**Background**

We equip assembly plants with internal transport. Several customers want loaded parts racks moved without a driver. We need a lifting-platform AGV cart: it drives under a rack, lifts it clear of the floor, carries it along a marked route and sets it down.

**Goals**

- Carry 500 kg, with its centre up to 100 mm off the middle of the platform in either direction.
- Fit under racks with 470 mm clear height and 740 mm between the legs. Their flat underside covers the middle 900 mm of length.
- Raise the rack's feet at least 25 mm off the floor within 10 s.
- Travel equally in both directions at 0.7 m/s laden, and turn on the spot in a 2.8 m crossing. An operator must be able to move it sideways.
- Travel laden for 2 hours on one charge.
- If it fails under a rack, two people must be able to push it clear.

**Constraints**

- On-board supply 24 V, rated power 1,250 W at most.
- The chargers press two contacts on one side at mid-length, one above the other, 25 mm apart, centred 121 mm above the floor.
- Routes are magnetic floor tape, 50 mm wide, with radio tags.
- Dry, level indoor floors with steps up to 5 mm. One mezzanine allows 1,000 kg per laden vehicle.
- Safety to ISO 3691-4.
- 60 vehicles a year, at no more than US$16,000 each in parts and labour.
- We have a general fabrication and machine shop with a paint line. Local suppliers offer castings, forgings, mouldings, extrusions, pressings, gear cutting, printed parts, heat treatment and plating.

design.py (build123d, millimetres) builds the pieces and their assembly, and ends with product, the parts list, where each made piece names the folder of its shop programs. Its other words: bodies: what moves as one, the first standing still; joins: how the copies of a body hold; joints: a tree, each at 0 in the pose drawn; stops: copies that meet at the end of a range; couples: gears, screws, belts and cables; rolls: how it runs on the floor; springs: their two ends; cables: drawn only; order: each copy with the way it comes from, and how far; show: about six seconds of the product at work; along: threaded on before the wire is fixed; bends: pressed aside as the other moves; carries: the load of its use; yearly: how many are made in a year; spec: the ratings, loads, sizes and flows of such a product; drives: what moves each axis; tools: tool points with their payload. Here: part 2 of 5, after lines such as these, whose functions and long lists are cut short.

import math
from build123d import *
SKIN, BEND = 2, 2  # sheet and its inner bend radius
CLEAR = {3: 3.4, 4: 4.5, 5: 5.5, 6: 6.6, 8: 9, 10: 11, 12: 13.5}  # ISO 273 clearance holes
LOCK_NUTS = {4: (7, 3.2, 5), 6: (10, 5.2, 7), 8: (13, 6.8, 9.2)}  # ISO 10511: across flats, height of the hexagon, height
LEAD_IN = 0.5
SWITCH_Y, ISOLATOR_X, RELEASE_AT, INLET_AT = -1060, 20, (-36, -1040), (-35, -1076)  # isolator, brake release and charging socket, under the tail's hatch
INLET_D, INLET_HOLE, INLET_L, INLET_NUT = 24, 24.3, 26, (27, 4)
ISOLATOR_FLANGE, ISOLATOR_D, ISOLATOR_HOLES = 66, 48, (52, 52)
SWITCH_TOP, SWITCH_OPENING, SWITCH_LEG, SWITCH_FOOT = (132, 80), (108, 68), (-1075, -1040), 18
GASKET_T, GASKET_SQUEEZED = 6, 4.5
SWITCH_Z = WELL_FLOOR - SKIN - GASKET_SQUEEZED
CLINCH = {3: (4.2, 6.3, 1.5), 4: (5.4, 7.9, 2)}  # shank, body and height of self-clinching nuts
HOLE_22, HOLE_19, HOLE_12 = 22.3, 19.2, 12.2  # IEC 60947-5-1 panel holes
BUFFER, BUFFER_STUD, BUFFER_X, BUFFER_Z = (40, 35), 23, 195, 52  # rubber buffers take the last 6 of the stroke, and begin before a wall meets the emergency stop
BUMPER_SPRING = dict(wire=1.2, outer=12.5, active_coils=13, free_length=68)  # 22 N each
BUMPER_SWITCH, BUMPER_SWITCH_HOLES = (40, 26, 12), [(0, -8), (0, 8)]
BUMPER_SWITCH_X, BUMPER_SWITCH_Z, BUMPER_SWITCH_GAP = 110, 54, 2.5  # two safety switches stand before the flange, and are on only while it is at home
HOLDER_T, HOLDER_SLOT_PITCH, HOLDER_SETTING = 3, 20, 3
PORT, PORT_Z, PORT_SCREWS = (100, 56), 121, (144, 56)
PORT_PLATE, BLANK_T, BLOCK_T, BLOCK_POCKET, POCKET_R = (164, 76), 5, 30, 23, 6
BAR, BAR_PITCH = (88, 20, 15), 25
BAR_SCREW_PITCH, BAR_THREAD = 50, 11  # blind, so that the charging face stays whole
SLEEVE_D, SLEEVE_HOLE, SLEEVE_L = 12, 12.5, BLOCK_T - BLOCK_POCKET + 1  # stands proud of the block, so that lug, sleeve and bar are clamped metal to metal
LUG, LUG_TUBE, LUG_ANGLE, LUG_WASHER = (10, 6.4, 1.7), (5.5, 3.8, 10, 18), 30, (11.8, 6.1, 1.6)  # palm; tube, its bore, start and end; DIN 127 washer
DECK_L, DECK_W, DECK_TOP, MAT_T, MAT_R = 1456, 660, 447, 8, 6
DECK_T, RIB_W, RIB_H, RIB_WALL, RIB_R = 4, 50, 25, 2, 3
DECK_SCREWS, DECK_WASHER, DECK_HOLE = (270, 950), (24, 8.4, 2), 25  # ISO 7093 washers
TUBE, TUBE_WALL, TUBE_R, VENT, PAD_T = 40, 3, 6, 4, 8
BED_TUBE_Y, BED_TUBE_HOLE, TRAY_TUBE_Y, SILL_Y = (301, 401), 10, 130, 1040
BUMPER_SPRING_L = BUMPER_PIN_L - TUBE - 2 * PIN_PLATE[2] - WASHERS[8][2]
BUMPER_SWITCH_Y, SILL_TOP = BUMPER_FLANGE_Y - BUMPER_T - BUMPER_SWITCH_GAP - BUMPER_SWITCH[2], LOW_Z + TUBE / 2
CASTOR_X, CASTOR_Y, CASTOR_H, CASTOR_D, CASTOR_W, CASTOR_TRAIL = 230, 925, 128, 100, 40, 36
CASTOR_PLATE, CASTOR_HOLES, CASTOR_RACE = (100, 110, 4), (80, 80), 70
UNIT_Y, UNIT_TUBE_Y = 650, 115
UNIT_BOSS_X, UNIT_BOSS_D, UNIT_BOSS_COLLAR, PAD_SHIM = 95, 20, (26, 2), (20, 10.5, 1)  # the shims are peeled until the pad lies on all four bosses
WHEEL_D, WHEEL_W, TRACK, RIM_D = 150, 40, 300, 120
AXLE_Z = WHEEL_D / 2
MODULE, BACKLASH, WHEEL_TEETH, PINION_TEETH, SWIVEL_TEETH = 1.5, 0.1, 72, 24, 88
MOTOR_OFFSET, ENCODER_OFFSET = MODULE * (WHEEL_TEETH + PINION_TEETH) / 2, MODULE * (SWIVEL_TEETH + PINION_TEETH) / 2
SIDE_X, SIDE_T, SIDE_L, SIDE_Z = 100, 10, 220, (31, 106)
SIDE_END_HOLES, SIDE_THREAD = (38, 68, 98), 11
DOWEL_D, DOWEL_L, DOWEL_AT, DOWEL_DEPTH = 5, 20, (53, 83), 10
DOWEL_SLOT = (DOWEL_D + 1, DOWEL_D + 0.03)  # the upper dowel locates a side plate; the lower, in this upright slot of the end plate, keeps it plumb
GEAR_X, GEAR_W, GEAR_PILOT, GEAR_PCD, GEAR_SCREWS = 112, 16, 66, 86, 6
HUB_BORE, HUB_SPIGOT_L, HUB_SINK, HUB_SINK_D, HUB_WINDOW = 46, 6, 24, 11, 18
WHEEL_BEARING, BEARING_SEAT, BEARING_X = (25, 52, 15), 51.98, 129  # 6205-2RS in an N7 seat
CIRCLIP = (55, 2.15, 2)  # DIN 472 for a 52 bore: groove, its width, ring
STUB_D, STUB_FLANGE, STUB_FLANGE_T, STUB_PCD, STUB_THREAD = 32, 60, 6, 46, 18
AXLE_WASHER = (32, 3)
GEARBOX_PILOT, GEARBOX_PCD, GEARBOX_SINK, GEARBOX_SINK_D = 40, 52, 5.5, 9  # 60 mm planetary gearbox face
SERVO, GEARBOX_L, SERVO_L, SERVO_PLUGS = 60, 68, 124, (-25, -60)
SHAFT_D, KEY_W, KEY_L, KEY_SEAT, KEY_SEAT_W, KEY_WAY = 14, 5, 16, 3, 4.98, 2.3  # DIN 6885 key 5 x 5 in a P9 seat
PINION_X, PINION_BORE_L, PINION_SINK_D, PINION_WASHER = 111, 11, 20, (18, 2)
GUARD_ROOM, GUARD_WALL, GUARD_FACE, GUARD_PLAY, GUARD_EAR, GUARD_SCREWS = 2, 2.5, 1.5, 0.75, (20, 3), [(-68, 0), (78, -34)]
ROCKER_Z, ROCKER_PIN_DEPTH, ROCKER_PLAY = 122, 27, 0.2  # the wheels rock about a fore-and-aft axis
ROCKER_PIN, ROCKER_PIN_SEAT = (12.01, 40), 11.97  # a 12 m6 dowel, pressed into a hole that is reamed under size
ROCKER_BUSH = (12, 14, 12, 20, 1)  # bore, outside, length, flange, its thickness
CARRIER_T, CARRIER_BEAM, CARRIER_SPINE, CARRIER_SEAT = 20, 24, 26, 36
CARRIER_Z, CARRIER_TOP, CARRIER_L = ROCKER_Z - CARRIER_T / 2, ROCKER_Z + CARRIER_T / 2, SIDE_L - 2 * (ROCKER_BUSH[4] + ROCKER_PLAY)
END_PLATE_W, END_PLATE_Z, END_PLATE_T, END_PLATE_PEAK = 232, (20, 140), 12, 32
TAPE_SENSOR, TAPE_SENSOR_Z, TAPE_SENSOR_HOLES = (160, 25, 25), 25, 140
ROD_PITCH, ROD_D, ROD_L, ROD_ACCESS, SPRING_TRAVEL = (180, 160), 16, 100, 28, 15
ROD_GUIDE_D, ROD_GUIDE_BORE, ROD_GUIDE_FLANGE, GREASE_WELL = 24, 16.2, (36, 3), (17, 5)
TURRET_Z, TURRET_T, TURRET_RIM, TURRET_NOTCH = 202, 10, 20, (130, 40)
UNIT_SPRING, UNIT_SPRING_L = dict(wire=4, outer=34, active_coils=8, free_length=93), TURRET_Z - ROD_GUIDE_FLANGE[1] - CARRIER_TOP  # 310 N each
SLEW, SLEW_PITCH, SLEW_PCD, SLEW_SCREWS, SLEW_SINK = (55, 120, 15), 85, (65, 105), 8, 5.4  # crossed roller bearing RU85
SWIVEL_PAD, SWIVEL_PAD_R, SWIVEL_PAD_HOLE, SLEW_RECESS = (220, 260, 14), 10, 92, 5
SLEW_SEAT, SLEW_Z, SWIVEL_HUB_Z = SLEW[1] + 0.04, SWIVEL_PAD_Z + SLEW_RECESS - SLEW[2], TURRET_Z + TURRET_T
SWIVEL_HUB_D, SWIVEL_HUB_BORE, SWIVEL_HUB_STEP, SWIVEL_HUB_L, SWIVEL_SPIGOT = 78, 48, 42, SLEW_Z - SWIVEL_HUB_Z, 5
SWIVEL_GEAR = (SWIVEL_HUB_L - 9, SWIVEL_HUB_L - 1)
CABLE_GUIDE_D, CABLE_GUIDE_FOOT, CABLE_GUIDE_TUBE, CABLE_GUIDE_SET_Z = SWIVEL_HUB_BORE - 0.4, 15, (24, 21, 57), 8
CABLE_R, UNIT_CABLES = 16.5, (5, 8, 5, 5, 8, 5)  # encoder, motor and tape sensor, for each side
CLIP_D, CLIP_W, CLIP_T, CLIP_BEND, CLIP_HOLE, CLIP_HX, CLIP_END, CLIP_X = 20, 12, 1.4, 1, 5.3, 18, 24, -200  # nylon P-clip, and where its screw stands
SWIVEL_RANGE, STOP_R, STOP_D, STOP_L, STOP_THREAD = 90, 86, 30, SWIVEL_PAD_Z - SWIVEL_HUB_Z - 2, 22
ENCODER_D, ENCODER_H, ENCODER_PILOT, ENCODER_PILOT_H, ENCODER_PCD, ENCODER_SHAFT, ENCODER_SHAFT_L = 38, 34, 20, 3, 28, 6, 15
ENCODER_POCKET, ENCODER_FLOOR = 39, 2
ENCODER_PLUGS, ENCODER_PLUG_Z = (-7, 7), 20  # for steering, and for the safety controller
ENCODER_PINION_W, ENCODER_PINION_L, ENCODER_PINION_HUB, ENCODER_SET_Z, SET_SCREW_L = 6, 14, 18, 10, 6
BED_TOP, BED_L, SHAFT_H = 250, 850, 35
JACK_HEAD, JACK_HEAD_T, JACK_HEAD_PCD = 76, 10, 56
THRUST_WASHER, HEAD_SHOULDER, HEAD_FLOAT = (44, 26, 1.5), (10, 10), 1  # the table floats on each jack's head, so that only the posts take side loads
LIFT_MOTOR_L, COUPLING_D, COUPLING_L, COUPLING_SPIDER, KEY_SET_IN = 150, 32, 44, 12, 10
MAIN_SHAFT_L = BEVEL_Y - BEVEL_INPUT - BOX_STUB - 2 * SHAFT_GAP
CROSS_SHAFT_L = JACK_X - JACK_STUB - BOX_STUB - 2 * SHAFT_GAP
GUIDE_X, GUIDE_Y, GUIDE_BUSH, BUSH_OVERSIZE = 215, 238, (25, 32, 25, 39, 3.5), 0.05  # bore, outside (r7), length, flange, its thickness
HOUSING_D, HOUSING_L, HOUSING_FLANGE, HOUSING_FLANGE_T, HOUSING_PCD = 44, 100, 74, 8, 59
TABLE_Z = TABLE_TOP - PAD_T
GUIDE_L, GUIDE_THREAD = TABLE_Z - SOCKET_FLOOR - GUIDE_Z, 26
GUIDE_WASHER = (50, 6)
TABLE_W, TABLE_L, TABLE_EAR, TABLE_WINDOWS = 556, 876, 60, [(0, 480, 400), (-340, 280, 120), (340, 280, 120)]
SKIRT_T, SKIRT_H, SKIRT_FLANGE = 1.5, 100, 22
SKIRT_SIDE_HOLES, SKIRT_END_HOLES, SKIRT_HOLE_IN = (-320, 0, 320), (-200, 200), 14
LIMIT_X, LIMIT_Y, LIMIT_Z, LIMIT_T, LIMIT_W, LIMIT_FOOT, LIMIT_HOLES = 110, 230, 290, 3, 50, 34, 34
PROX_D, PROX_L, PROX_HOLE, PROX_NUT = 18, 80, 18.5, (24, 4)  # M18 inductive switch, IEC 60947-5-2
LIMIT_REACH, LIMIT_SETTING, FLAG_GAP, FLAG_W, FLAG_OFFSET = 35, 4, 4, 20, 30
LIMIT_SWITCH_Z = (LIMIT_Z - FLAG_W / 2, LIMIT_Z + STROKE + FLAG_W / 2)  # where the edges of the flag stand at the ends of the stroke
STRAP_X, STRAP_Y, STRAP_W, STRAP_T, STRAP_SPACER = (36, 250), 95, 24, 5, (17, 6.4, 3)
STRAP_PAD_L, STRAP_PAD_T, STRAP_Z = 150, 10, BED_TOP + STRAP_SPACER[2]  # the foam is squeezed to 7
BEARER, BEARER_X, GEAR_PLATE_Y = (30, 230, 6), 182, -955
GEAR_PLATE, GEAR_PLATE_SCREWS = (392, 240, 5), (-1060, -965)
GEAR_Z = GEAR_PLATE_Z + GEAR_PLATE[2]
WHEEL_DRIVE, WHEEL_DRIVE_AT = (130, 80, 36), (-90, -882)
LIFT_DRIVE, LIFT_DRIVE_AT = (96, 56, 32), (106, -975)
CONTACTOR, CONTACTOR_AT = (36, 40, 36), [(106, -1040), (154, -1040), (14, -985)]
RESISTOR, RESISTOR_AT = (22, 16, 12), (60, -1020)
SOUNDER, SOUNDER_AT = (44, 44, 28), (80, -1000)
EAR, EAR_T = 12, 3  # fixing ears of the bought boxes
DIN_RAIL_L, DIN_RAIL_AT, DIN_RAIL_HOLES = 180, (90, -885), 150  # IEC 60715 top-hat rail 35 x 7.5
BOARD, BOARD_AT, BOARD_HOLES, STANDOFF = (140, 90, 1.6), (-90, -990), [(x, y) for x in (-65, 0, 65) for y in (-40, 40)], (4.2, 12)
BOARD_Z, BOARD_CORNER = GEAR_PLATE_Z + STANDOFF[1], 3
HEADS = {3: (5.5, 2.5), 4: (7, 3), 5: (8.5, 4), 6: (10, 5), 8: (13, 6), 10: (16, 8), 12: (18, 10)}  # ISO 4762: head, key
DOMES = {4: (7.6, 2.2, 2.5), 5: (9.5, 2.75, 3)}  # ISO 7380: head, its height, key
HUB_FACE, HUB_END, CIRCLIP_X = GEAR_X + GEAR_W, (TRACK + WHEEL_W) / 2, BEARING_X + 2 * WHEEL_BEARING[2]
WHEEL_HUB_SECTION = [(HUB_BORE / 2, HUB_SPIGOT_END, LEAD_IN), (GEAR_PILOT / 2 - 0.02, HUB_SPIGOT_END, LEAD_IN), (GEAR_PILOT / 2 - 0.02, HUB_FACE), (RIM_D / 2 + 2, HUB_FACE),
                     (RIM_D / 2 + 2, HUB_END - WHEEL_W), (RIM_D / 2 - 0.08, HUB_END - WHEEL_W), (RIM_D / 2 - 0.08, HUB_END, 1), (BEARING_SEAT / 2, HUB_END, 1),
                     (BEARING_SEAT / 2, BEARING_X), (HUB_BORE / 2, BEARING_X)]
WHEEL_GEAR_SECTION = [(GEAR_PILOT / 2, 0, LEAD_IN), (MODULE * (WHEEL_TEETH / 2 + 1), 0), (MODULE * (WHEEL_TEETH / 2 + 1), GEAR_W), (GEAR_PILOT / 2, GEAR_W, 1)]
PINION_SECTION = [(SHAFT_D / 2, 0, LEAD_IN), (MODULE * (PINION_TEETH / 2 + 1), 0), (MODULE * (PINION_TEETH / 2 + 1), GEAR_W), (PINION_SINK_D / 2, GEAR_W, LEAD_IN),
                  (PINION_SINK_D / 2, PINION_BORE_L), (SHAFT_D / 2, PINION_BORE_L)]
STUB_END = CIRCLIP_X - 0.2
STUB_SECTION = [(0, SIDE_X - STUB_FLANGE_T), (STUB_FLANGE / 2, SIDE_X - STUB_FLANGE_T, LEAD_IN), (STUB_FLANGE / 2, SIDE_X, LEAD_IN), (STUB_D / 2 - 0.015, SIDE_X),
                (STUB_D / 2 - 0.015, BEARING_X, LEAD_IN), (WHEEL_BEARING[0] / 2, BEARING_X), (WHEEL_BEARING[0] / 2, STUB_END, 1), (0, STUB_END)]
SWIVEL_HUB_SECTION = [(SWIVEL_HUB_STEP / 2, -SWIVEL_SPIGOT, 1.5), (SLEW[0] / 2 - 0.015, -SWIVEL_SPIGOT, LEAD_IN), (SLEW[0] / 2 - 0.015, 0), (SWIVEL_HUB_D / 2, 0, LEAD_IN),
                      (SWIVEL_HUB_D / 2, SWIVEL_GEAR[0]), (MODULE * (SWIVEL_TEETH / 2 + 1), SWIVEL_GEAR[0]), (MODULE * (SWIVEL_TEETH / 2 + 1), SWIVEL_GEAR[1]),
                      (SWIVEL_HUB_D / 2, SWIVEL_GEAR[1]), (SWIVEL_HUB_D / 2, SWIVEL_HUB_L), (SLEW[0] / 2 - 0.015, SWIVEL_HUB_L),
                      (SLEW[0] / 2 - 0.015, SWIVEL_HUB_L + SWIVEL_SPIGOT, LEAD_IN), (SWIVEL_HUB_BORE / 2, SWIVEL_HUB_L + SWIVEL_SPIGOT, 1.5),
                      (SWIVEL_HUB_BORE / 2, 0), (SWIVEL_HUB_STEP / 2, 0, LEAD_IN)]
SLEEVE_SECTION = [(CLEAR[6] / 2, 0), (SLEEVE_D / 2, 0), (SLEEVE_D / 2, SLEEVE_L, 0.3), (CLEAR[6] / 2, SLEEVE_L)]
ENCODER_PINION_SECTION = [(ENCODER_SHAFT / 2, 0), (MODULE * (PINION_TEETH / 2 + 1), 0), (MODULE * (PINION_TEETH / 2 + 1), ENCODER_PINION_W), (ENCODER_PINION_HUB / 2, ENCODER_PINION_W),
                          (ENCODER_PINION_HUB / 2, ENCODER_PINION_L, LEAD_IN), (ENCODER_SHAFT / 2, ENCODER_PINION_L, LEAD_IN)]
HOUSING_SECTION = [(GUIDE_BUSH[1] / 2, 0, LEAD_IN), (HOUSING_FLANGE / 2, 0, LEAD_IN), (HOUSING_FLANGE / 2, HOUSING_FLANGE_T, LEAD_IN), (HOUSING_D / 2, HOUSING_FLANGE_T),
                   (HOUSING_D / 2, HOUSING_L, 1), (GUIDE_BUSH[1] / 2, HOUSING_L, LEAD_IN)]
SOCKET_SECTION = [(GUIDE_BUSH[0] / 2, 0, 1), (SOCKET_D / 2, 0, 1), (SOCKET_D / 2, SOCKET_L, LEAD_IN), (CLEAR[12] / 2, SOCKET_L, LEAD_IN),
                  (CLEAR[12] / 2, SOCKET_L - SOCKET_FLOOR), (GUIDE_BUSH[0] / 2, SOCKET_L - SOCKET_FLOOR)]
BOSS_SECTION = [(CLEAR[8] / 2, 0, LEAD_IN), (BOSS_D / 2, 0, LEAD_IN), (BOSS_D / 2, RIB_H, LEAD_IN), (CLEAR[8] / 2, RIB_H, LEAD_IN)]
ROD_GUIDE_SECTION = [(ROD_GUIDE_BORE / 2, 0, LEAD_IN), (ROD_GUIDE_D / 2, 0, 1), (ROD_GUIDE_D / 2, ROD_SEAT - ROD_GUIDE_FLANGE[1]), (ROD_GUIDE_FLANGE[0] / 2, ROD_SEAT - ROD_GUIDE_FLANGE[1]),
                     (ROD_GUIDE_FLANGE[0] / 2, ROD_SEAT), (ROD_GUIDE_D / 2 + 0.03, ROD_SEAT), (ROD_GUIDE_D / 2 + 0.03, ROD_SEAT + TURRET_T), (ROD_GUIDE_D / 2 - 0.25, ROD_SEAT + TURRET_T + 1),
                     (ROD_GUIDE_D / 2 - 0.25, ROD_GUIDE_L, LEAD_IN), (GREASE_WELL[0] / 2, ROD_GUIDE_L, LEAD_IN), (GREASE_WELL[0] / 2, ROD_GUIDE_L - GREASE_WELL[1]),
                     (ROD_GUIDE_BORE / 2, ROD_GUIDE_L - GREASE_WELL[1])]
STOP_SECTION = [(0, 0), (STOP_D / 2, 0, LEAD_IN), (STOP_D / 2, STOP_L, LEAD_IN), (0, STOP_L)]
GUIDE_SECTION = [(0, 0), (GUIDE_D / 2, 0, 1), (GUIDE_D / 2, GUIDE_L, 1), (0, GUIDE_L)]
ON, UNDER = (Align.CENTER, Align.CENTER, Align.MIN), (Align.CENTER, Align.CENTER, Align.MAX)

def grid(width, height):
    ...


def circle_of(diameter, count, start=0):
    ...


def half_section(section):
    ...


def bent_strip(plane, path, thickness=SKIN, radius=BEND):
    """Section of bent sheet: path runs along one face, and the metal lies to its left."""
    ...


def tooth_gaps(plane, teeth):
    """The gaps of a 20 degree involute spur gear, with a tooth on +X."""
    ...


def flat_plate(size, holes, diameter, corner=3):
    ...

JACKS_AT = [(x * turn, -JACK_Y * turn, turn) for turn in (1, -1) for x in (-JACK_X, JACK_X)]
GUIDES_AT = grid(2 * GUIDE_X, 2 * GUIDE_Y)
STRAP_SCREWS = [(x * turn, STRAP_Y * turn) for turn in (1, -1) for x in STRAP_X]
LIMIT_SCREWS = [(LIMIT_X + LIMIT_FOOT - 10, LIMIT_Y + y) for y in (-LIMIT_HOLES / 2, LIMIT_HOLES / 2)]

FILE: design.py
def make_switch_holder():
    """Reaches from the sill over the bumper's flange, and holds a switch before it."""
    low = BUMPER_SWITCH_Z - BUMPER_SWITCH[1] / 2
    path = [(BUMPER_SWITCH_Y, low), (BUMPER_SWITCH_Y, SILL_TOP), (TUBE / 2 - TUBE_R - SILL_Y, SILL_TOP)]
    with BuildPart() as holder:
        extrude(bent_strip(Plane.YZ, path, HOLDER_T, HOLDER_T), amount=BUMPER_SWITCH[0] / 2, both=True)
        with BuildSketch(Plane.XY.offset(SILL_TOP)):
            with Locations((0, -SILL_Y)):
                with GridLocations(HOLDER_SLOT_PITCH, 1, 2, 1):
                    SlotCenterToCenter(2 * HOLDER_SETTING, CLEAR[4], rotation=90)  # the switch's gap is set in these
        extrude(amount=HOLDER_T, mode=Mode.SUBTRACT)
        with BuildSketch(Plane.XZ.offset(-BUMPER_SWITCH_Y)):
            with Locations(*[(x, BUMPER_SWITCH_Z + z) for x, z in BUMPER_SWITCH_HOLES]):
                Circle(CLEAR[3] / 2)
        extrude(amount=HOLDER_T, mode=Mode.SUBTRACT)
    return holder.part


def coil_spring(spring, length):
    with BuildPart() as coil:
        Cylinder(spring["outer"] / 2, length, align=ON)
        Hole(spring["outer"] / 2 - spring["wire"])
    return coil.part


def make_bumper_spring():
    return coil_spring(BUMPER_SPRING, BUMPER_SPRING_L)


def make_blank_plate():
    return flat_plate((*PORT_PLATE, BLANK_T), grid(*PORT_SCREWS), 5)


def make_contact_block():
    with BuildPart() as block:
        Box(*PORT_PLATE, BLOCK_T, align=UNDER)
        with BuildSketch():
            RectangleRounded(*PORT, POCKET_R)
        extrude(amount=-BLOCK_POCKET, mode=Mode.SUBTRACT)
        with GridLocations(*PORT_SCREWS, 2, 2):
            Hole(5 / 2)
        with GridLocations(BAR_SCREW_PITCH, BAR_PITCH, 2, 2):
            Hole(CLEAR[5] / 2)
        with GridLocations(1, BAR_PITCH, 1, 2):
            Hole(SLEEVE_HOLE / 2)
    return block.part


def make_contact_bar():
    with BuildPart() as bar:
        Box(*BAR, align=UNDER)
        with GridLocations(BAR_SCREW_PITCH, 1, 2, 1):
            Hole(5 / 2, BAR_THREAD)
        Hole(6 / 2, BAR_THREAD)
    return bar.part


def make_contact_sleeve():
    return turned(SLEEVE_SECTION)


# ---------------------------------------------------------------- deck and lift table
def make_deck_mat():
    return flat_plate((DECK_W, DECK_L, MAT_T), grid(*DECK_SCREWS), DECK_HOLE, corner=MAT_R)


def make_deck_plate():
    return flat_plate((DECK_W, DECK_L, DECK_T), grid(*DECK_SCREWS), DECK_HOLE, corner=2)


def deck_tube(length, mitred):
    with BuildPart() as tube:
        with BuildSketch(Plane.YZ):
            RectangleRounded(RIB_W, RIB_H, RIB_R)
            RectangleRounded(RIB_W - 2 * RIB_WALL, RIB_H - 2 * RIB_WALL, RIB_R - RIB_WALL, mode=Mode.SUBTRACT)
        extrude(amount=length / 2, both=True)
        for end in (-1, 1) if mitred else ():
            split(bisect_by=Plane((end * (length - RIB_W) / 2, 0, 0), z_dir=(-end, 1, 0)))
        with Locations((RIB_W, 0, -RIB_H / 2)):
            Cylinder(VENT / 2, 3 * RIB_WALL, mode=Mode.SUBTRACT)
    return tube.part


def make_deck_side():
    return deck_tube(DECK_L, mitred=True)


def make_deck_end():
    return deck_tube(DECK_W, mitred=True)


def make_deck_rib():
    return deck_tube(DECK_W - 2 * RIB_W, mitred=False)


def turned(section):
    with BuildPart() as piece:
        revolve(half_section(section), Axis.Z)
    return piece.part


def make_deck_boss():
    return turned(BOSS_SECTION)


SKIRT_X, SKIRT_Y = TABLE_W / 2, TABLE_L / 2
SKIRT_SCREWS = [(s * (SKIRT_X - SKIRT_HOLE_IN), y) for s in (1, -1) for y in SKIRT_SIDE_HOLES] + [(x, s * (SKIRT_Y - SKIRT_HOLE_IN)) for s in (1, -1) for x in SKIRT_END_HOLES]
HEAD_SCREWS = [(x + u, y + v) for x, y, _ in JACKS_AT for u, v in circle_of(JACK_HEAD_PCD, 4, 45)]


def make_lift_table():
    with BuildPart() as table:
        with BuildSketch():
            RectangleRounded(TABLE_W, TABLE_L, 4)
            with GridLocations(DECK_SCREWS[0], 1, 2, 1):
                SlotCenterToCenter(DECK_SCREWS[1], TABLE_EAR, rotation=90)
            for y, width, length in TABLE_WINDOWS:
                with Locations((0, y)):
                    RectangleRounded(width, length, 25, mode=Mode.SUBTRACT)
            with Locations(*[(x - math.copysign(HEADS[6][0] / 2, x), y) for x, y in STRAP_SCREWS[1::2]]):
                SlotCenterToCenter(HEADS[6][0], HEADS[6][0], mode=Mode.SUBTRACT)  # a key reaches the battery straps' outer screws through these notches
        extrude(amount=PAD_T)
        with Locations(*HEAD_SCREWS):
            Hole(HEAD_SHOULDER[0] / 2 + HEAD_FLOAT)
        with Locations(*GUIDES_AT):
            Hole(CLEAR[10] / 2)
        with Locations(*grid(*DECK_SCREWS)):
            Hole(8 / 2)
        with Locations(*SKIRT_SCREWS):
            Hole(5 / 2)
    return table.part


def skirt_panel(length, holes):
    with BuildPart() as panel:
        extrude(bent_strip(Plane.YZ, [(0, -SKIRT_H), (0, 0), (-SKIRT_FLANGE, 0)], SKIRT_T, SKIRT_T), amount=length / 2, both=True)
        with Locations(*[(x, -SKIRT_HOLE_IN) for x in holes]):
            Hole(CLEAR[5] / 2)
    return panel.part


def make_skirt_side():
    return skirt_panel(TABLE_L, SKIRT_SIDE_HOLES)


def make_skirt_end():
    with BuildPart() as panel:
        add(skirt_panel(TABLE_W - 2 * SKIRT_T - 1, SKIRT_END_HOLES))
        with GridLocations(TABLE_W, 1, 2, 1):
            Box(2 * SKIRT_FLANGE + 2, 4 * SKIRT_FLANGE, 10, mode=Mode.SUBTRACT)  # clears the side panels' flanges
    return panel.part


def make_post_socket():
    return turned(SOCKET_SECTION)


def make_guide_post():
    with BuildPart() as post:
        revolve(half_section(GUIDE_SECTION), Axis.Z)
        with Locations(Location((0, 0, GUIDE_L)), Location((0, 0, 0), (180, 0, 0))):
            Hole(10 / 2, GUIDE_THREAD)
    return post.part


def disc(diameter, bore, thickness):
    with BuildPart() as washer:
        Cylinder(diameter / 2, thickness, align=ON)
        Hole(bore / 2)
    return washer.part


def make_stop_washer():
    return disc(GUIDE_WASHER[0], CLEAR[10], GUIDE_WASHER[1])


def make_guide_housing():
    with BuildPart() as housing:
        revolve(half_section(HOUSING_SECTION), Axis.Z)
        with PolarLocations(HOUSING_PCD / 2, 4, 45):
            Hole(CLEAR[6] / 2)
    return housing.part


def shaft_section(length):
    return [(0, -length / 2), (SHAFT_D / 2, -length / 2, LEAD_IN), (SHAFT_D / 2, length / 2, LEAD_IN), (0, length / 2)]


def lift_shaft(length):
    with BuildPart() as shaft:
        revolve(half_section(shaft_section(length)), Axis.Z)
        with BuildSketch(Plane.YZ.offset(SHAFT_D / 2 - KEY_SEAT)):
            with GridLocations(1, length - 2 * KEY_SET_IN, 1, 2):
                SlotOverall(KEY_L, KEY_SEAT_W, rotation=90)
        extrude(amount=KEY_W, mode=Mode.SUBTRACT)
    return shaft.part


def make_main_shaft():
    return lift_shaft(MAIN_SHAFT_L)


def make_cross_shaft():
    return lift_shaft(CROSS_SHAFT_L)


def make_limit_bracket():
    low, high = (z - BED_TOP for z in LIMIT_SWITCH_Z)
    with BuildPart() as bracket:
        extrude(bent_strip(Plane.XZ, [(0, high + LIMIT_SETTING + PROX_D), (0, 0), (LIMIT_FOOT, 0)], LIMIT_T, LIMIT_T), amount=LIMIT_W / 2, both=True)
        with BuildSketch(Plane.YZ):
            with Locations((0, low), (0, high)):
                SlotCenterToCenter(2 * LIMIT_SETTING, PROX_HOLE, rotation=90)  # the switches are set in these
        extrude(amount=LIMIT_T, mode=Mode.SUBTRACT)
        with Locations(*[(x - LIMIT_X, y - LIMIT_Y) for x, y in LIMIT_SCREWS]):
            Hole(CLEAR[6] / 2)
    return bracket.part


def make_limit_flag():
    half, high = FLAG_W / 2, TABLE_Z - LIMIT_Z
    with BuildPart() as flag:
        with BuildSketch():
            Polygon((-half, -half), (FLAG_OFFSET + half, -half), (FLAG_OFFSET + half, high), (FLAG_OFFSET - half, high), (FLAG_OFFSET - half, half), (-half, half), align=None)
        extrude(amount=LIMIT_T)
    return flag.part


# ---------------------------------------------------------------- drive unit
def on_side_ends(heights):
    return [Location((end * SIDE_L / 2, z - AXLE_Z, -SIDE_T / 2), (0, end * 90, 0)) for end in (-1, 1) for z in heights]


def make_side_plate():
    low, high = SIDE_Z[0] - AXLE_Z, SIDE_Z[1] - AXLE_Z
    with BuildPart() as plate:
        with Locations((0, (low + high) / 2)):
            Box(SIDE_L, high - low, SIDE_T, align=UNDER)
        CounterSinkHole(STUB_D / 2, STUB_D / 2 + LEAD_IN, counter_sink_angle=90)
        with PolarLocations(STUB_PCD / 2, 4, 45):
            Hole(5 / 2)
        with Locations(*GUARD_SCREWS):
            Hole(4 / 2)
        with Locations((MOTOR_OFFSET, 0)):
            CounterSinkHole(GEARBOX_PILOT / 2, GEARBOX_PILOT / 2 + LEAD_IN, counter_sink_angle=90)
            with PolarLocations(GEARBOX_PCD / 2, 4, 45):
                CounterBoreHole(CLEAR[5] / 2, GEARBOX_SINK_D / 2, GEARBOX_SINK)
        with Locations(*on_side_ends(SIDE_END_HOLES)):
            Hole(5 / 2, SIDE_THREAD)
        with Locations(*on_side_ends(DOWEL_AT)):
            Hole(DOWEL_D / 2, DOWEL_DEPTH)
            with Locations((0, 0, -DOWEL_DEPTH)):
                Cone(0, DOWEL_D / 2, 0.3 * DOWEL_D, align=UNDER, mode=Mode.SUBTRACT)  # the drill's point
    return plate.part


RODS = grid(*ROD_PITCH)
END_PLATE_SCREWS, END_PLATE_SLOTS, END_PLATE_DOWELS = ([(side * (SIDE_X + SIDE_T / 2), z) for side in (1, -1) for z in heights] for heights in (SIDE_END_HOLES, DOWEL_AT[:1], DOWEL_AT[1:]))
TAPE_SENSOR_SCREWS = [(side * TAPE_SENSOR_HOLES / 2, TAPE_SENSOR_Z + TAPE_SENSOR[2] / 2) for side in (1, -1)]


def make_carrier_plate():
    """Two beams carry the guide rods; the spine between them ends in the rocker's pins."""
    with BuildPart() as plate:
        with BuildSketch() as outline:
            Rectangle(CARRIER_SPINE, CARRIER_L)
            with GridLocations(1, ROD_PITCH[1], 1, 2):
                Rectangle(ROD_PITCH[0], CARRIER_BEAM)
            fillet([corner for corner in outline.vertices() if abs(corner.X) < CARRIER_SPINE and abs(corner.Y) < CARRIER_L / 2 - 1], CARRIER_T / 2)
            with Locations(*RODS):
                RectangleRounded(CARRIER_SEAT, CARRIER_SEAT, CARRIER_T / 2)
        extrude(amount=CARRIER_T)
        with Locations(*RODS):
            Hole(12 / 2)
        Hole(10 / 2)  # for the wheel lift screw
        with Locations(*[Location((0, end * CARRIER_L / 2, CARRIER_T / 2), (-90 * end, 0, 0)) for end in (-1, 1)]):
            CounterSinkHole(ROCKER_PIN_SEAT / 2, ROCKER_BUSH[0] / 2 + LEAD_IN, ROCKER_PIN_DEPTH + 1, 90)
            with Locations((0, 0, -ROCKER_PIN_DEPTH - 1)):
                Cone(0, ROCKER_PIN_SEAT / 2, 0.3 * ROCKER_PIN_SEAT, align=UNDER, mode=Mode.SUBTRACT)  # the drill's point
    return plate.part


def make_end_plate():
    """Two of these join the side plates to a box, which hangs on the carrier's pins."""
    x, (low, high) = END_PLATE_W / 2, END_PLATE_Z
    with BuildPart() as plate:
        with BuildSketch() as outline:
            Polygon((-x, low), (x, low), (x, SIDE_Z[1]), (END_PLATE_PEAK / 2, high), (-END_PLATE_PEAK / 2, high), (-x, SIDE_Z[1]), align=None)
            fillet(outline.vertices(), 6)
        extrude(amount=END_PLATE_T)
        with BuildSketch():
            with Locations(*END_PLATE_SLOTS):
                SlotOverall(*DOWEL_SLOT, rotation=90)
        extrude(amount=END_PLATE_T, mode=Mode.SUBTRACT)
        with Locations(Location((0, ROCKER_Z, 0), (180, 0, 0))):
            CounterSinkHole(ROCKER_BUSH[1] / 2, ROCKER_BUSH[1] / 2 + LEAD_IN, counter_sink_angle=90)
        with Locations(*END_PLATE_SCREWS):
            Hole(CLEAR[5] / 2)
        with Locations(*END_PLATE_DOWELS):
            Hole(DOWEL_D / 2)
        with Locations(*TAPE_SENSOR_SCREWS):
            Hole(4 / 2)
    return plate.part


def make_stub_axle():
    with BuildPart() as axle:
        revolve(half_section(STUB_SECTION), Axis.Z)
        with Locations((0, 0, STUB_END)):
            Hole(8 / 2, STUB_THREAD)
        with Locations((0, 0, SIDE_X)):
            with PolarLocations(STUB_PCD / 2, 4, 45):
                Hole(CLEAR[5] / 2)
    return axle.part


def make_axle_washer():
    return disc(AXLE_WASHER[0], CLEAR[8], AXLE_WASHER[1])


def make_wheel_hub():
    with BuildPart() as hub:
        revolve(half_section(WHEEL_HUB_SECTION), Axis.Z)
        with Locations((0, 0, CIRCLIP_X)):
            Cylinder(CIRCLIP[0] / 2, CIRCLIP[1], align=ON, mode=Mode.SUBTRACT)
        with Locations((0, 0, HUB_END)):
            with PolarLocations(GEAR_PCD / 2, GEAR_SCREWS):
                CounterBoreHole(CLEAR[6] / 2, HUB_SINK_D / 2, HUB_SINK)
            with PolarLocations(GEAR_PCD / 2, GEAR_SCREWS, 180 / GEAR_SCREWS):
                Hole(HUB_WINDOW / 2)
    return hub.part


def make_wheel_gear():
    with BuildPart() as gear:
        revolve(half_section(WHEEL_GEAR_SECTION), Axis.Z)
        extrude(tooth_gaps(Plane.XY, WHEEL_TEETH), amount=GEAR_W, dir=(0, 0, 1), mode=Mode.SUBTRACT)
        with PolarLocations(GEAR_PCD / 2, GEAR_SCREWS):
            Hole(6 / 2)
    return gear.part


def make_wheel_pinion():
    with BuildPart() as pinion:
        revolve(half_section(PINION_SECTION), Axis.Z)
        extrude(tooth_gaps(Plane.XY, PINION_TEETH), amount=GEAR_W, dir=(0, 0, 1), mode=Mode.SUBTRACT)
        Box(SHAFT_D / 2 + KEY_WAY, KEY_W, PINION_BORE_L, align=(Align.MIN, Align.CENTER, Align.MIN), mode=Mode.SUBTRACT)
    return pinion.part


def round_both_gears(room):
    large, small = (MODULE * (teeth / 2 + 1) + room for teeth in (WHEEL_TEETH, PINION_TEETH))
    lean = math.acos((large - small) / MOTOR_OFFSET)
    wheel_ends = [(large * math.cos(lean), side * large * math.sin(lean)) for side in (1, -1)]
    pinion_ends = [(MOTOR_OFFSET + small * math.cos(lean), side * small * math.sin(lean)) for side in (1, -1)]
    with BuildSketch(mode=Mode.PRIVATE) as outline:
        with BuildLine():
            ThreePointArc(wheel_ends[0], (-large, 0), wheel_ends[1])
            Line(wheel_ends[1], pinion_ends[1])
            ThreePointArc(pinion_ends[1], (MOTOR_OFFSET + small, 0), pinion_ends[0])
            Line(pinion_ends[0], wheel_ends[0])
        make_face()
    return outline.sketch


def make_gear_guard():
    """Closes the gap between side plate and wheel round both gears."""
    base = SIDE_X + SIDE_T
    high, chin = HUB_END - WHEEL_W - GUARD_PLAY - base, GEAR_X - GUARD_PLAY - base
    with BuildPart() as guard:
        extrude(round_both_gears(GUARD_ROOM + GUARD_WALL), amount=high, dir=(0, 0, 1))
        with Locations(*GUARD_SCREWS):
            Cylinder(GUARD_EAR[0] / 2, GUARD_EAR[1], align=ON)
            Hole(CLEAR[4] / 2)
        extrude(round_both_gears(GUARD_ROOM), amount=high - GUARD_FACE, dir=(0, 0, 1), mode=Mode.SUBTRACT)
        with Locations((0, 0, HUB_FACE - GUARD_PLAY - base)):
            Cylinder(RIM_D / 2 + 2 + GUARD_PLAY, high, align=ON, mode=Mode.SUBTRACT)  # the hub's flange turns here
        with BuildSketch():
            add(round_both_gears(GUARD_ROOM + GUARD_WALL))
            with Locations((0, sum(SIDE_Z) / 2 - AXLE_Z)):
                Rectangle(SIDE_L, SIDE_Z[1] - SIDE_Z[0] - 2 * GUARD_WALL, mode=Mode.SUBTRACT)
        extrude(amount=chin)  # back walls under and above the side plate
    return guard.part


def make_unit_spring():
    return coil_spring(UNIT_SPRING, UNIT_SPRING_L)


def make_rod_guide():
    return turned(ROD_GUIDE_SECTION)


def make_turret_plate():
    width, length = (pitch + 2 * TURRET_RIM for pitch in ROD_PITCH)
    with BuildPart() as plate:
        with BuildSketch():
            RectangleRounded(width, length, TURRET_RIM)
            with GridLocations(1, length, 1, 2):
                RectangleRounded(TURRET_NOTCH[0], 2 * TURRET_NOTCH[1], TURRET_RIM, mode=Mode.SUBTRACT)
        extrude(amount=TURRET_T)
        with Locations((0, 0, TURRET_T)):
            CounterSinkHole(SLEW[0] / 2, SLEW[0] / 2 + LEAD_IN, counter_sink_angle=90)
        with Locations(*RODS):
            Hole(ROD_GUIDE_D / 2)
        with PolarLocations(SLEW_PCD[0] / 2, SLEW_SCREWS):
            Hole(CLEAR[5] / 2)
        with Locations((-STOP_R, 0)):
            Hole(CLEAR[10] / 2)
    return plate.part


UNIT_BOSSES = [(x, y) for y, x in grid(2 * UNIT_TUBE_Y, 2 * UNIT_BOSS_X)]
STOP_ANGLE = math.radians(180 - SWIVEL_RANGE) - 2 * math.asin((STOP_D + HEADS[10][0]) / 4 / STOP_R)
STOP_SCREWS = [(STOP_R * math.cos(STOP_ANGLE), side * STOP_R * math.sin(STOP_ANGLE)) for side in (1, -1)]  # the stop pin meets their heads

def make_swivel_pad():
    """Screwed under the finished frame, so that no weld pulls the bearing's seat."""
    with BuildPart() as pad:
        with BuildSketch():
            RectangleRounded(*SWIVEL_PAD[:2], SWIVEL_PAD_R)
            Circle(SWIVEL_PAD_HOLE / 2, mode=Mode.SUBTRACT)
        extrude(amount=SWIVEL_PAD[2])
        Cylinder(SLEW_SEAT / 2, SLEW_RECESS, align=ON, mode=Mode.SUBTRACT)  # pilot for the bearing
        Cone(SLEW_SEAT / 2 + LEAD_IN, SLEW_SEAT / 2, LEAD_IN, align=ON, mode=Mode.SUBTRACT)
        with PolarLocations(SLEW_PCD[1] / 2, SLEW_SCREWS, 180 / SLEW_SCREWS):
            Hole(5 / 2)
        with Locations(*RODS):
            Hole(ROD_ACCESS / 2)  # the guide rods go in from above
        with Locations(*UNIT_BOSSES):
            Hole(CLEAR[10] / 2)
        with Locations(*STOP_SCREWS):
            Hole(10 / 2)
        with Locations((ENCODER_OFFSET, 0, SWIVEL_PAD[2])):
            CounterBoreHole(ENCODER_PILOT / 2, ENCODER_POCKET / 2, SWIVEL_PAD[2] - ENCODER_FLOOR)  # sunk, so that its shaft reaches the pinion
            with PolarLocations(ENCODER_PCD / 2, 3):
                Hole(CLEAR[3] / 2)
    return pad.part


CABLE_GUIDE_SET = Rot(0, 0, 180 / SLEW_SCREWS) * Pos(CABLE_GUIDE_D / 2, 0, CABLE_GUIDE_SET_Z) * Rot(0, 90, 0)  # where the set screw bears
CABLE_NOTCHES = circle_of(2 * CABLE_R, len(UNIT_CABLES), -60)


def make_swivel_hub():
    with BuildPart() as hub:
        revolve(half_section(SWIVEL_HUB_SECTION), Axis.Z)
        extrude(tooth_gaps(Plane.XY.offset(SWIVEL_GEAR[0]), SWIVEL_TEETH), amount=SWIVEL_GEAR[1] - SWIVEL_GEAR[0], dir=(0, 0, 1), mode=Mode.SUBTRACT)
        with PolarLocations(SLEW_PCD[0] / 2, SLEW_SCREWS):
            Hole(CLEAR[5] / 2)
        with Locations(CABLE_GUIDE_SET):
            Cylinder(4 / 2, SWIVEL_HUB_D / 2, align=ON, mode=Mode.SUBTRACT)
    return hub.part


def make_cable_guide():
    """The unit's six cables lie in its notches and are tied to its tube. Inside the tube, the head of the wheel lift screw comes down on its foot."""
    outside, bore, height = CABLE_GUIDE_TUBE
    with BuildPart() as guide:
        revolve(half_section([(CLEAR[10] / 2, 0), (CABLE_GUIDE_D / 2, 0), (CABLE_GUIDE_D / 2, CABLE_GUIDE_FOOT), (outside / 2, CABLE_GUIDE_FOOT), (outside / 2, height),
                              (bore / 2, height, LEAD_IN), (bore / 2, CABLE_GUIDE_FOOT), (CLEAR[10] / 2, CABLE_GUIDE_FOOT)]), Axis.Z)
        with BuildSketch():
            for d, (x, y) in zip(UNIT_CABLES, CABLE_NOTCHES):
                SlotCenterPoint((2 * x, 2 * y), (x, y), d + 0.5)
        extrude(amount=CABLE_GUIDE_FOOT, mode=Mode.SUBTRACT)
    return guide.part


def make_stop_pin():
    with BuildPart() as pin:
        revolve(half_section(STOP_SECTION), Axis.Z)
        with Locations(Location((0, 0, 0), (180, 0, 0))):
            Hole(10 / 2, STOP_THREAD)
    return pin.part


def make_encoder_pinion():
    with BuildPart() as pinion:
        revolve(half_section(ENCODER_PINION_SECTION), Axis.Z)
        extrude(tooth_gaps(Plane.XY, PINION_TEETH), amount=ENCODER_PINION_W, dir=(0, 0, 1), mode=Mode.SUBTRACT)
        with Locations(Location((ENCODER_PINION_HUB / 2, 0, ENCODER_SET_Z), (0, 90, 0))):
            Hole(3 / 2, ENCODER_PINION_HUB / 2)
    return pinion.part


# ---------------------------------------------------------------- battery straps and electrical plates
def make_battery_strap():
    span = STRAP_X[1] - STRAP_X[0]
    return flat_plate((span + 20, STRAP_W, STRAP_T), [(-span / 2, 0), (span / 2, 0)], CLEAR[6])


def make_strap_pad():
    return flat_plate((STRAP_PAD_L, STRAP_W, STRAP_PAD_T), [], 0)


def ear_holes(size, at, turned_round=False):
    reach = size[0] / 2 + EAR / 2
    return [(at[0], at[1] + s * reach) if turned_round else (at[0] + s * reach, at[1]) for s in (-1, 1)]


SHARED_M4 = ear_holes(WHEEL_DRIVE, WHEEL_DRIVE_AT) + [(DIN_RAIL_AT[0] + s * DIN_RAIL_HOLES / 2, DIN_RAIL_AT[1]) for s in (-1, 1)]
NOSE_M4 = ear_holes(SOUNDER, SOUNDER_AT, True)
TAIL_M4 = ear_holes(LIFT_DRIVE, LIFT_DRIVE_AT) + ear_holes(RESISTOR, RESISTOR_AT) + [hole for at in CONTACTOR_AT for hole in ear_holes(CONTACTOR, at, True)]
SWITCH_SCREWS = [(x, y + sum(SWITCH_LEG) / 2) for x, y in grid(SWITCH_TOP[0] + SWITCH_FOOT, (SWITCH_LEG[1] - SWITCH_LEG[0]) / 2)]
ISOLATOR_SCREWS = [(x + ISOLATOR_X, y + SWITCH_Y) for x, y in grid(*ISOLATOR_HOLES)]
BOARD_SCREWS = [(BOARD_AT[0] + x, BOARD_AT[1] + y) for x, y in BOARD_HOLES]
GEAR_PLATE_HOLES = [(x, y) for x in (-BEARER_X, BEARER_X) for y in GEAR_PLATE_SCREWS]


def make_electrical_plate():
    with BuildPart() as plate:
        with BuildSketch():
            with Locations((0, GEAR_PLATE_Y)):
                RectangleRounded(*GEAR_PLATE[:2], 6)
        extrude(amount=GEAR_PLATE[2])
        with Locations(*GEAR_PLATE_HOLES):
            Hole(CLEAR[6] / 2)
        with Locations(*SHARED_M4, *NOSE_M4, *TAIL_M4, *SWITCH_SCREWS):
            Hole(4 / 2)
        with Locations(*BOARD_SCREWS):
            Hole(STANDOFF[0] / 2)
    return plate.part


def make_switch_bracket():
    """A bridge on the tail's electrical plate, which carries the isolator, the brake release and the charging socket."""
    x, foot, relief = SWITCH_TOP[0] / 2 - SKIN, SWITCH_TOP[0] / 2 + SWITCH_FOOT, SKIN + BEND + 1
    section = [(-foot, GEAR_Z), (-x, GEAR_Z), (-x, SWITCH_Z - SKIN), (x, SWITCH_Z - SKIN), (x, GEAR_Z), (foot, GEAR_Z)]
    with BuildPart() as bracket:
        extrude(bent_strip(Plane.XZ.offset(-SWITCH_LEG[0]), section), amount=SWITCH_LEG[1] - SWITCH_LEG[0], dir=(0, 1, 0))
        with BuildSketch(Plane.XY.offset(SWITCH_Z)):
            with Locations((0, SWITCH_Y)):
                RectangleRounded(SWITCH_TOP[0] - 2 * relief, SWITCH_TOP[1], 4)
        extrude(amount=-SKIN)
        with Locations((ISOLATOR_X, SWITCH_Y, SWITCH_Z)):
            Hole(ISOLATOR_D / 2 + 0.5, SKIN)
            with GridLocations(*ISOLATOR_HOLES, 2, 2):
                Hole(CLINCH[3][0] / 2, SKIN)
        with Locations((*RELEASE_AT, SWITCH_Z)):
            Hole(HOLE_19 / 2, SKIN)
        with Locations((*INLET_AT, SWITCH_Z)):
            Hole(INLET_HOLE / 2, SKIN)
        with Locations(*[(x, y, GEAR_Z + SKIN) for x, y in SWITCH_SCREWS]):
            Hole(CLEAR[4] / 2, SKIN)
    return bracket.part


def make_switch_gasket():
    with BuildPart() as gasket:
        with BuildSketch():
            RectangleRounded(*[size + 2 * GASKET_T for size in SWITCH_OPENING], 4 + GASKET_T)
            RectangleRounded(*SWITCH_OPENING, 4, mode=Mode.SUBTRACT)
        extrude(amount=GASKET_T)
    return gasket.part


def make_controller_board():
    return flat_plate(BOARD, BOARD_HOLES, 3.2, BOARD_CORNER)


# ---------------------------------------------------------------- bought: fasteners, bushes, bearings
def hexagon_socket(across, top, depth):
    with BuildPart(mode=Mode.PRIVATE) as socket:
        with BuildSketch(Plane.XY.offset(top)):
            RegularPolygon(across / 2, 6, major_radius=False)
        extrude(amount=-depth)
    return socket.part


def make_cap_screw(d, length):
    head, key = HEADS[d]
    with BuildPart() as screw:
        revolve(half_section([(0, -length), (d / 2, -length, 0.4), (d / 2, 0), (head / 2, 0), (head / 2, d, d / 10), (0, d)]), Axis.Z)
        add(hexagon_socket(key, d, 0.55 * d), mode=Mode.SUBTRACT)
    return screw.part


def make_button_screw(d, length):
    head, high, key = DOMES[d]
    with BuildPart() as screw:
        with BuildSketch(Plane.XZ):
            with BuildLine():
                Polyline((0.2 * head, high), (0, high), (0, -length), (d / 2, -length), (d / 2, 0), (head / 2, 0), (head / 2, 0.15 * high))
                RadiusArc((0.2 * head, high), (head / 2, 0.15 * high), 0.6 * head)
            make_face()
        revolve(axis=Axis.Z)
        add(hexagon_socket(key, high, 0.6 * high), mode=Mode.SUBTRACT)
    return screw.part


def make_shoulder_screw(d, length, thread, thread_length, head, high):
    """ISO 7379. The shoulder's end lies at z = 0."""
    with BuildPart() as screw:
        revolve(half_section([(0, -thread_length), (thread / 2, -thread_length, 0.4), (thread / 2, 0), (d / 2 - 0.02, 0), (d / 2 - 0.02, length), (head / 2, length),
                              (head / 2, length + high, LEAD_IN), (0, length + high)]), Axis.Z)
        add(hexagon_socket(d / 2, length + high, high / 2), mode=Mode.SUBTRACT)
    return screw.part


def make_pin(d, length):
    with BuildPart() as pin:
        Cylinder(d / 2, length, align=ON)
    return pin.part


def make_dowel(d, length):
    return turned([(0, 0), (d / 2, 0, LEAD_IN), (d / 2, length, LEAD_IN), (0, length)])


def make_set_screw(d, length):
    with BuildPart() as screw:
        Cylinder(d / 2, length, align=UNDER)
        add(hexagon_socket(d / 2, 0, length / 3), mode=Mode.SUBTRACT)
    return screw.part


def make_nut(d, across, high):
    with BuildPart() as nut:
        with BuildSketch():
            RegularPolygon(across / 2, 6, major_radius=False)
            Circle(d / 2, mode=Mode.SUBTRACT)
        extrude(amount=high)
    return nut.part


def make_lock_nut(d):
    across, hexagon, high = LOCK_NUTS[d]
    with BuildPart() as nut:
        add(make_nut(d, across, hexagon))
        revolve(half_section([(d / 2, hexagon), (0.47 * across, hexagon), (0.47 * across, high, LEAD_IN), (d / 2, high)]), Axis.Z)
    return nut.part


def make_clinch_nut(d):
    shank, body, high = CLINCH[d]
    return turned([(d / 2, -0.9), (shank / 2, -0.9), (shank / 2, 0), (body / 2, 0), (body / 2, high), (d / 2, high)])


def flanged_bush(bore, outside, length, flange, thickness):
    outside += BUSH_OVERSIZE
    return turned([(bore / 2, thickness - length), (outside / 2, thickness - length, 0.3), (outside / 2, 0), (flange / 2, 0), (flange / 2, thickness), (bore / 2, thickness, 0.3)])


def make_rocker_bush():
    return flanged_bush(ROCKER_BUSH[0] + BUSH_OVERSIZE, *ROCKER_BUSH[1:])  # its bore as it comes out once pressed in


def make_buffer():
    return turned([(0, -BUFFER_STUD), (8 / 2, -BUFFER_STUD, 1), (8 / 2, 0), (BUFFER[0] / 2, 0), (BUFFER[0] / 2, BUFFER[1], 1), (0, BUFFER[1])])


def make_clip_band():
    r, b = CLIP_D / 2 + CLIP_T / 2, CLIP_BEND + CLIP_T / 2  # to the middle of the band: the loop, the upper leg's bend
    zl, zu = r + CLIP_T / 2, 1.5 * CLIP_T + 0.2
    fall = math.asin((zl - zu - b) / (r + b))
    xb = (r + b) * math.cos(fall)
    deg = math.degrees(fall)
    with BuildPart() as band:
        with BuildLine(Plane.XZ) as path:
            Line((CLIP_END, CLIP_T / 2), (0, CLIP_T / 2))
            CenterArc((0, zl), r, -90, -270 - deg)
            CenterArc((xb, zu + b), b, 180 - deg, 90 + deg)
            Line((xb, zu), (CLIP_END, zu))
        with BuildSketch(Plane(origin=(CLIP_END, 0, CLIP_T / 2), x_dir=(0, 1, 0), z_dir=(-1, 0, 0))):
            Rectangle(CLIP_W, CLIP_T)
        sweep(path=path.line)
        with Locations((CLIP_HX, 0)):
            Cylinder(CLIP_HOLE / 2, 10, mode=Mode.SUBTRACT)
        fillet(band.edges().filter_by(Axis.Z).group_by(Axis.X)[-1], 0.4 * CLIP_W)  # the legs' rounded ends
    return band.part


def make_lug():
    (width, hole, palm), (tube, bore, start, end) = LUG, LUG_TUBE
    with BuildPart() as lug:
        with BuildSketch():
            SlotCenterPoint((start / 2, 0), (0, 0), width)
        extrude(amount=palm)
        with Locations(Location((start, 0, tube / 2), (0, 90, 0))):
            Cylinder(tube / 2, end - start, align=ON)
            Cylinder(bore / 2, end - start, align=ON, mode=Mode.SUBTRACT)
        Hole(hole / 2)
    return lug.part


def make_grommet(hole, bore, flange, wall=SKIN):
    return turned([(bore / 2, -2), (flange / 2, -2, 0.8), (flange / 2, 0), (hole / 2, 0), (hole / 2, wall), (flange / 2, wall), (flange / 2, wall + 2, 0.8), (bore / 2, wall + 2)])


def make_key():
    with BuildPart() as key:
        with BuildSketch():
            SlotOverall(KEY_L, KEY_W)
        extrude(amount=KEY_W)
        chamfer(key.faces().sort_by(Axis.Z)[0].edges() + key.faces().sort_by(Axis.Z)[-1].edges(), 0.3)
    return key.part


IN_KEYWAY = Location((SHAFT_D / 2 - KEY_SEAT, 0, 0), (0, 90, 0))


def make_wheel_bearing_inner():
    bore, _, width = WHEEL_BEARING
    return turned([(bore / 2, 0, 0.6), (16.8, 0), (16.8, width), (bore / 2, width, 0.6)])


def make_wheel_bearing_outer():
    bore, outside, width = WHEEL_BEARING
    return turned([(16.9, 0.3), (22, 0.3), (22, 0), (outside / 2, 0, 0.6), (outside / 2, width, 0.6), (22, width), (22, width - 0.3), (16.9, width - 0.3)])


def make_circlip():
    with BuildPart() as ring:
        with BuildSketch():
            Circle(CIRCLIP[0] / 2)
            with Locations((0.8, 0)):
                Circle(CIRCLIP[0] / 2 - 3.9, mode=Mode.SUBTRACT)
            with Locations((CIRCLIP[0] / 2 - 3.8, -7), (CIRCLIP[0] / 2 - 3.8, 7)):
                Circle(2.8)
                Circle(1.25, mode=Mode.SUBTRACT)
            with Locations((CIRCLIP[0] / 2, 0)):
                Rectangle(20, 7.6, mode=Mode.SUBTRACT)
        extrude(amount=CIRCLIP[2])
    return ring.part


def make_slewing_outer_ring():
    r, middle = SLEW_PITCH / 2 + 0.25, SLEW[2] / 2
    with BuildPart() as ring:
        revolve(half_section([(r, 0), (SLEW[1] / 2, 0, 0.7), (SLEW[1] / 2, SLEW[2], 0.7), (r, SLEW[2]), (r, middle + 4), (r + 4, middle), (r, middle - 4)]), Axis.Z)
        with Locations(Location((0, 0, 0), (180, 0, 0))):
            with PolarLocations(SLEW_PCD[1] / 2, SLEW_SCREWS, 180 / SLEW_SCREWS):
                CounterBoreHole(CLEAR[5] / 2, 4.75, SLEW_SINK)
    return ring.part


def make_slewing_inner_ring():
    r, middle = SLEW_PITCH / 2, SLEW[2] / 2
    with BuildPart() as ring:
        revolve(half_section([(SLEW[0] / 2, 0, 0.7), (r - 0.25, 0), (r - 0.25, middle - 4), (r, middle - 4), (r + 4, middle), (r, middle + 4), (r - 0.25, middle + 4),
                              (r - 0.25, SLEW[2]), (SLEW[0] / 2, SLEW[2], 0.7)]), Axis.Z)
        with PolarLocations(SLEW_PCD[0] / 2, SLEW_SCREWS):
            Hole(5 / 2)
    return ring.part


# ---------------------------------------------------------------- bought: running gear
def make_tyre():
    with BuildPart() as tyre:
        Cylinder(WHEEL_D / 2, WHEEL_W, align=UNDER)
        fillet(tyre.edges().filter_by(GeomType.CIRCLE), 4)
        Hole(RIM_D / 2)
        chamfer(tyre.edges().filter_by(GeomType.CIRCLE).filter_by(lambda edge: abs(edge.radius - RIM_D / 2) < 0.01), 1)
    return tyre.part


def make_castor_plate():
    with BuildPart() as plate:
        with BuildSketch():
            RectangleRounded(*CASTOR_PLATE[:2], 8)
            with GridLocations(*CASTOR_HOLES, 2, 2):
                Circle(CLEAR[8] / 2, mode=Mode.SUBTRACT)
        extrude(amount=-CASTOR_PLATE[2])
        revolve(half_section([(0, -21), (11, -21, 1), (11, -18.1), (7, -18.1), (7, -9), (CASTOR_RACE / 2, -9, 2), (CASTOR_RACE / 2, -1), (0, -1)]), Axis.Z)  # upper race and king pin
    return plate.part


CASTOR_AXLE = Location((0, CASTOR_TRAIL, CASTOR_D / 2 - CASTOR_H), (0, 90, 0))


def make_castor_fork():
    gap, sheet, crown = CASTOR_W + 8, 4, -14
    with BuildPart() as fork:
        extrude(bent_strip(Plane.XZ, [(-gap / 2, -CASTOR_H), (-gap / 2, crown - sheet), (gap / 2, crown - sheet), (gap / 2, -CASTOR_H)], sheet, sheet), amount=CASTOR_D, both=True)
        with BuildSketch(Plane.YZ) as side:
            Polygon((-CASTOR_RACE / 2, crown + 1), (-CASTOR_RACE / 2, crown - 12), (CASTOR_TRAIL - 6, -92), (CASTOR_TRAIL + 16, -92), (CASTOR_RACE / 2, crown + 1), align=None)
            fillet(side.vertices().group_by(Axis.Y)[0], 9)
        extrude(amount=CASTOR_D, both=True, mode=Mode.INTERSECT)
        with Locations((0, 0, crown - 1)):
            Cylinder(CASTOR_RACE / 2, 5.9, align=ON)  # lower race
            Cylinder(7.1, 30, mode=Mode.SUBTRACT)
        with Locations(CASTOR_AXLE):
            Cylinder(6, gap + 2 * sheet + 2)
            with Locations((0, 0, gap / 2 + sheet + 2), (0, 0, -gap / 2 - sheet - 2)):
                Cylinder(9, 4)
    return fork.part


def make_castor_wheel():
    with BuildPart() as wheel:
        Cylinder(CASTOR_D / 2, CASTOR_W)
        fillet(wheel.edges().filter_by(GeomType.CIRCLE), 5)
        with Locations((0, 0, CASTOR_W / 2), (0, 0, -CASTOR_W / 2)):
            Cylinder(CASTOR_D / 2 - 14, 20, mode=Mode.SUBTRACT)
        Cylinder(18, CASTOR_W + 7.6)
        Hole(6.05)
    return wheel.part


def make_wheel_gearmotor():
    """Planetary gearbox, servo, brake and encoder; the mounting face lies at z = 0."""
    with BuildPart() as motor:
        Cylinder(SERVO / 2, GEARBOX_L, align=UNDER)
        Cylinder(GEARBOX_PILOT / 2 - 0.01, 3, align=ON)
        with BuildSketch(Plane.XY.offset(18 - GEARBOX_L)) as body:
            Rectangle(SERVO, SERVO)
            chamfer(body.vertices(), 6)
        extrude(amount=-SERVO_L)
        Cylinder(SERVO / 2 - 3, GEARBOX_L + SERVO_L, align=UNDER)  # encoder cap
        with Locations(*[(-SERVO / 2 - 7, 0, z - SIDE_X) for z in SERVO_PLUGS]):
            Box(18, 20, 18)  # plugs for power with brake, and for the encoder
        with Locations((0, 0, 3)):
            Hole(8.55, 23)
        with PolarLocations(GEARBOX_PCD / 2, 4, 45):
            Hole(5 / 2, 10)
    return motor.part


GEARMOTOR_SHAFT_END = PINION_X - SIDE_X + PINION_BORE_L - 0.3


def make_wheel_gearmotor_shaft():
    shoulder = PINION_X - SIDE_X
    with BuildPart() as shaft:
        revolve(half_section([(0, -19.9), (8.5, -19.9), (8.5, shoulder), (SHAFT_D / 2, shoulder), (SHAFT_D / 2, GEARMOTOR_SHAFT_END, LEAD_IN), (0, GEARMOTOR_SHAFT_END)]), Axis.Z)
        with Locations((SHAFT_D / 2 - 0.5, 0, shoulder + 5)):
            Box(KEY_W, KEY_W, 10)  # its key
        with Locations((0, 0, GEARMOTOR_SHAFT_END)):
            Hole(5 / 2, 12)
    return shaft.part


def make_encoder():
    with BuildPart() as encoder:
        Cylinder(ENCODER_D / 2, ENCODER_H, align=ON)
        chamfer(encoder.edges().group_by(Axis.Z)[-1], 2)
        Cylinder(ENCODER_PILOT / 2 - 0.02, ENCODER_PILOT_H, align=UNDER)
        with Locations(*[(ENCODER_D / 2, y, ENCODER_PLUG_Z) for y in ENCODER_PLUGS]):
            Cylinder(5, 16, rotation=(0, 90, 0))  # M8 plugs
        with Locations(Location((0, 0, 0), (180, 0, 0))):
            Cylinder(ENCODER_SHAFT / 2 + 0.05, 20, mode=Mode.SUBTRACT)
            with PolarLocations(ENCODER_PCD / 2, 3):
                Hole(3 / 2, 6)
    return encoder.part
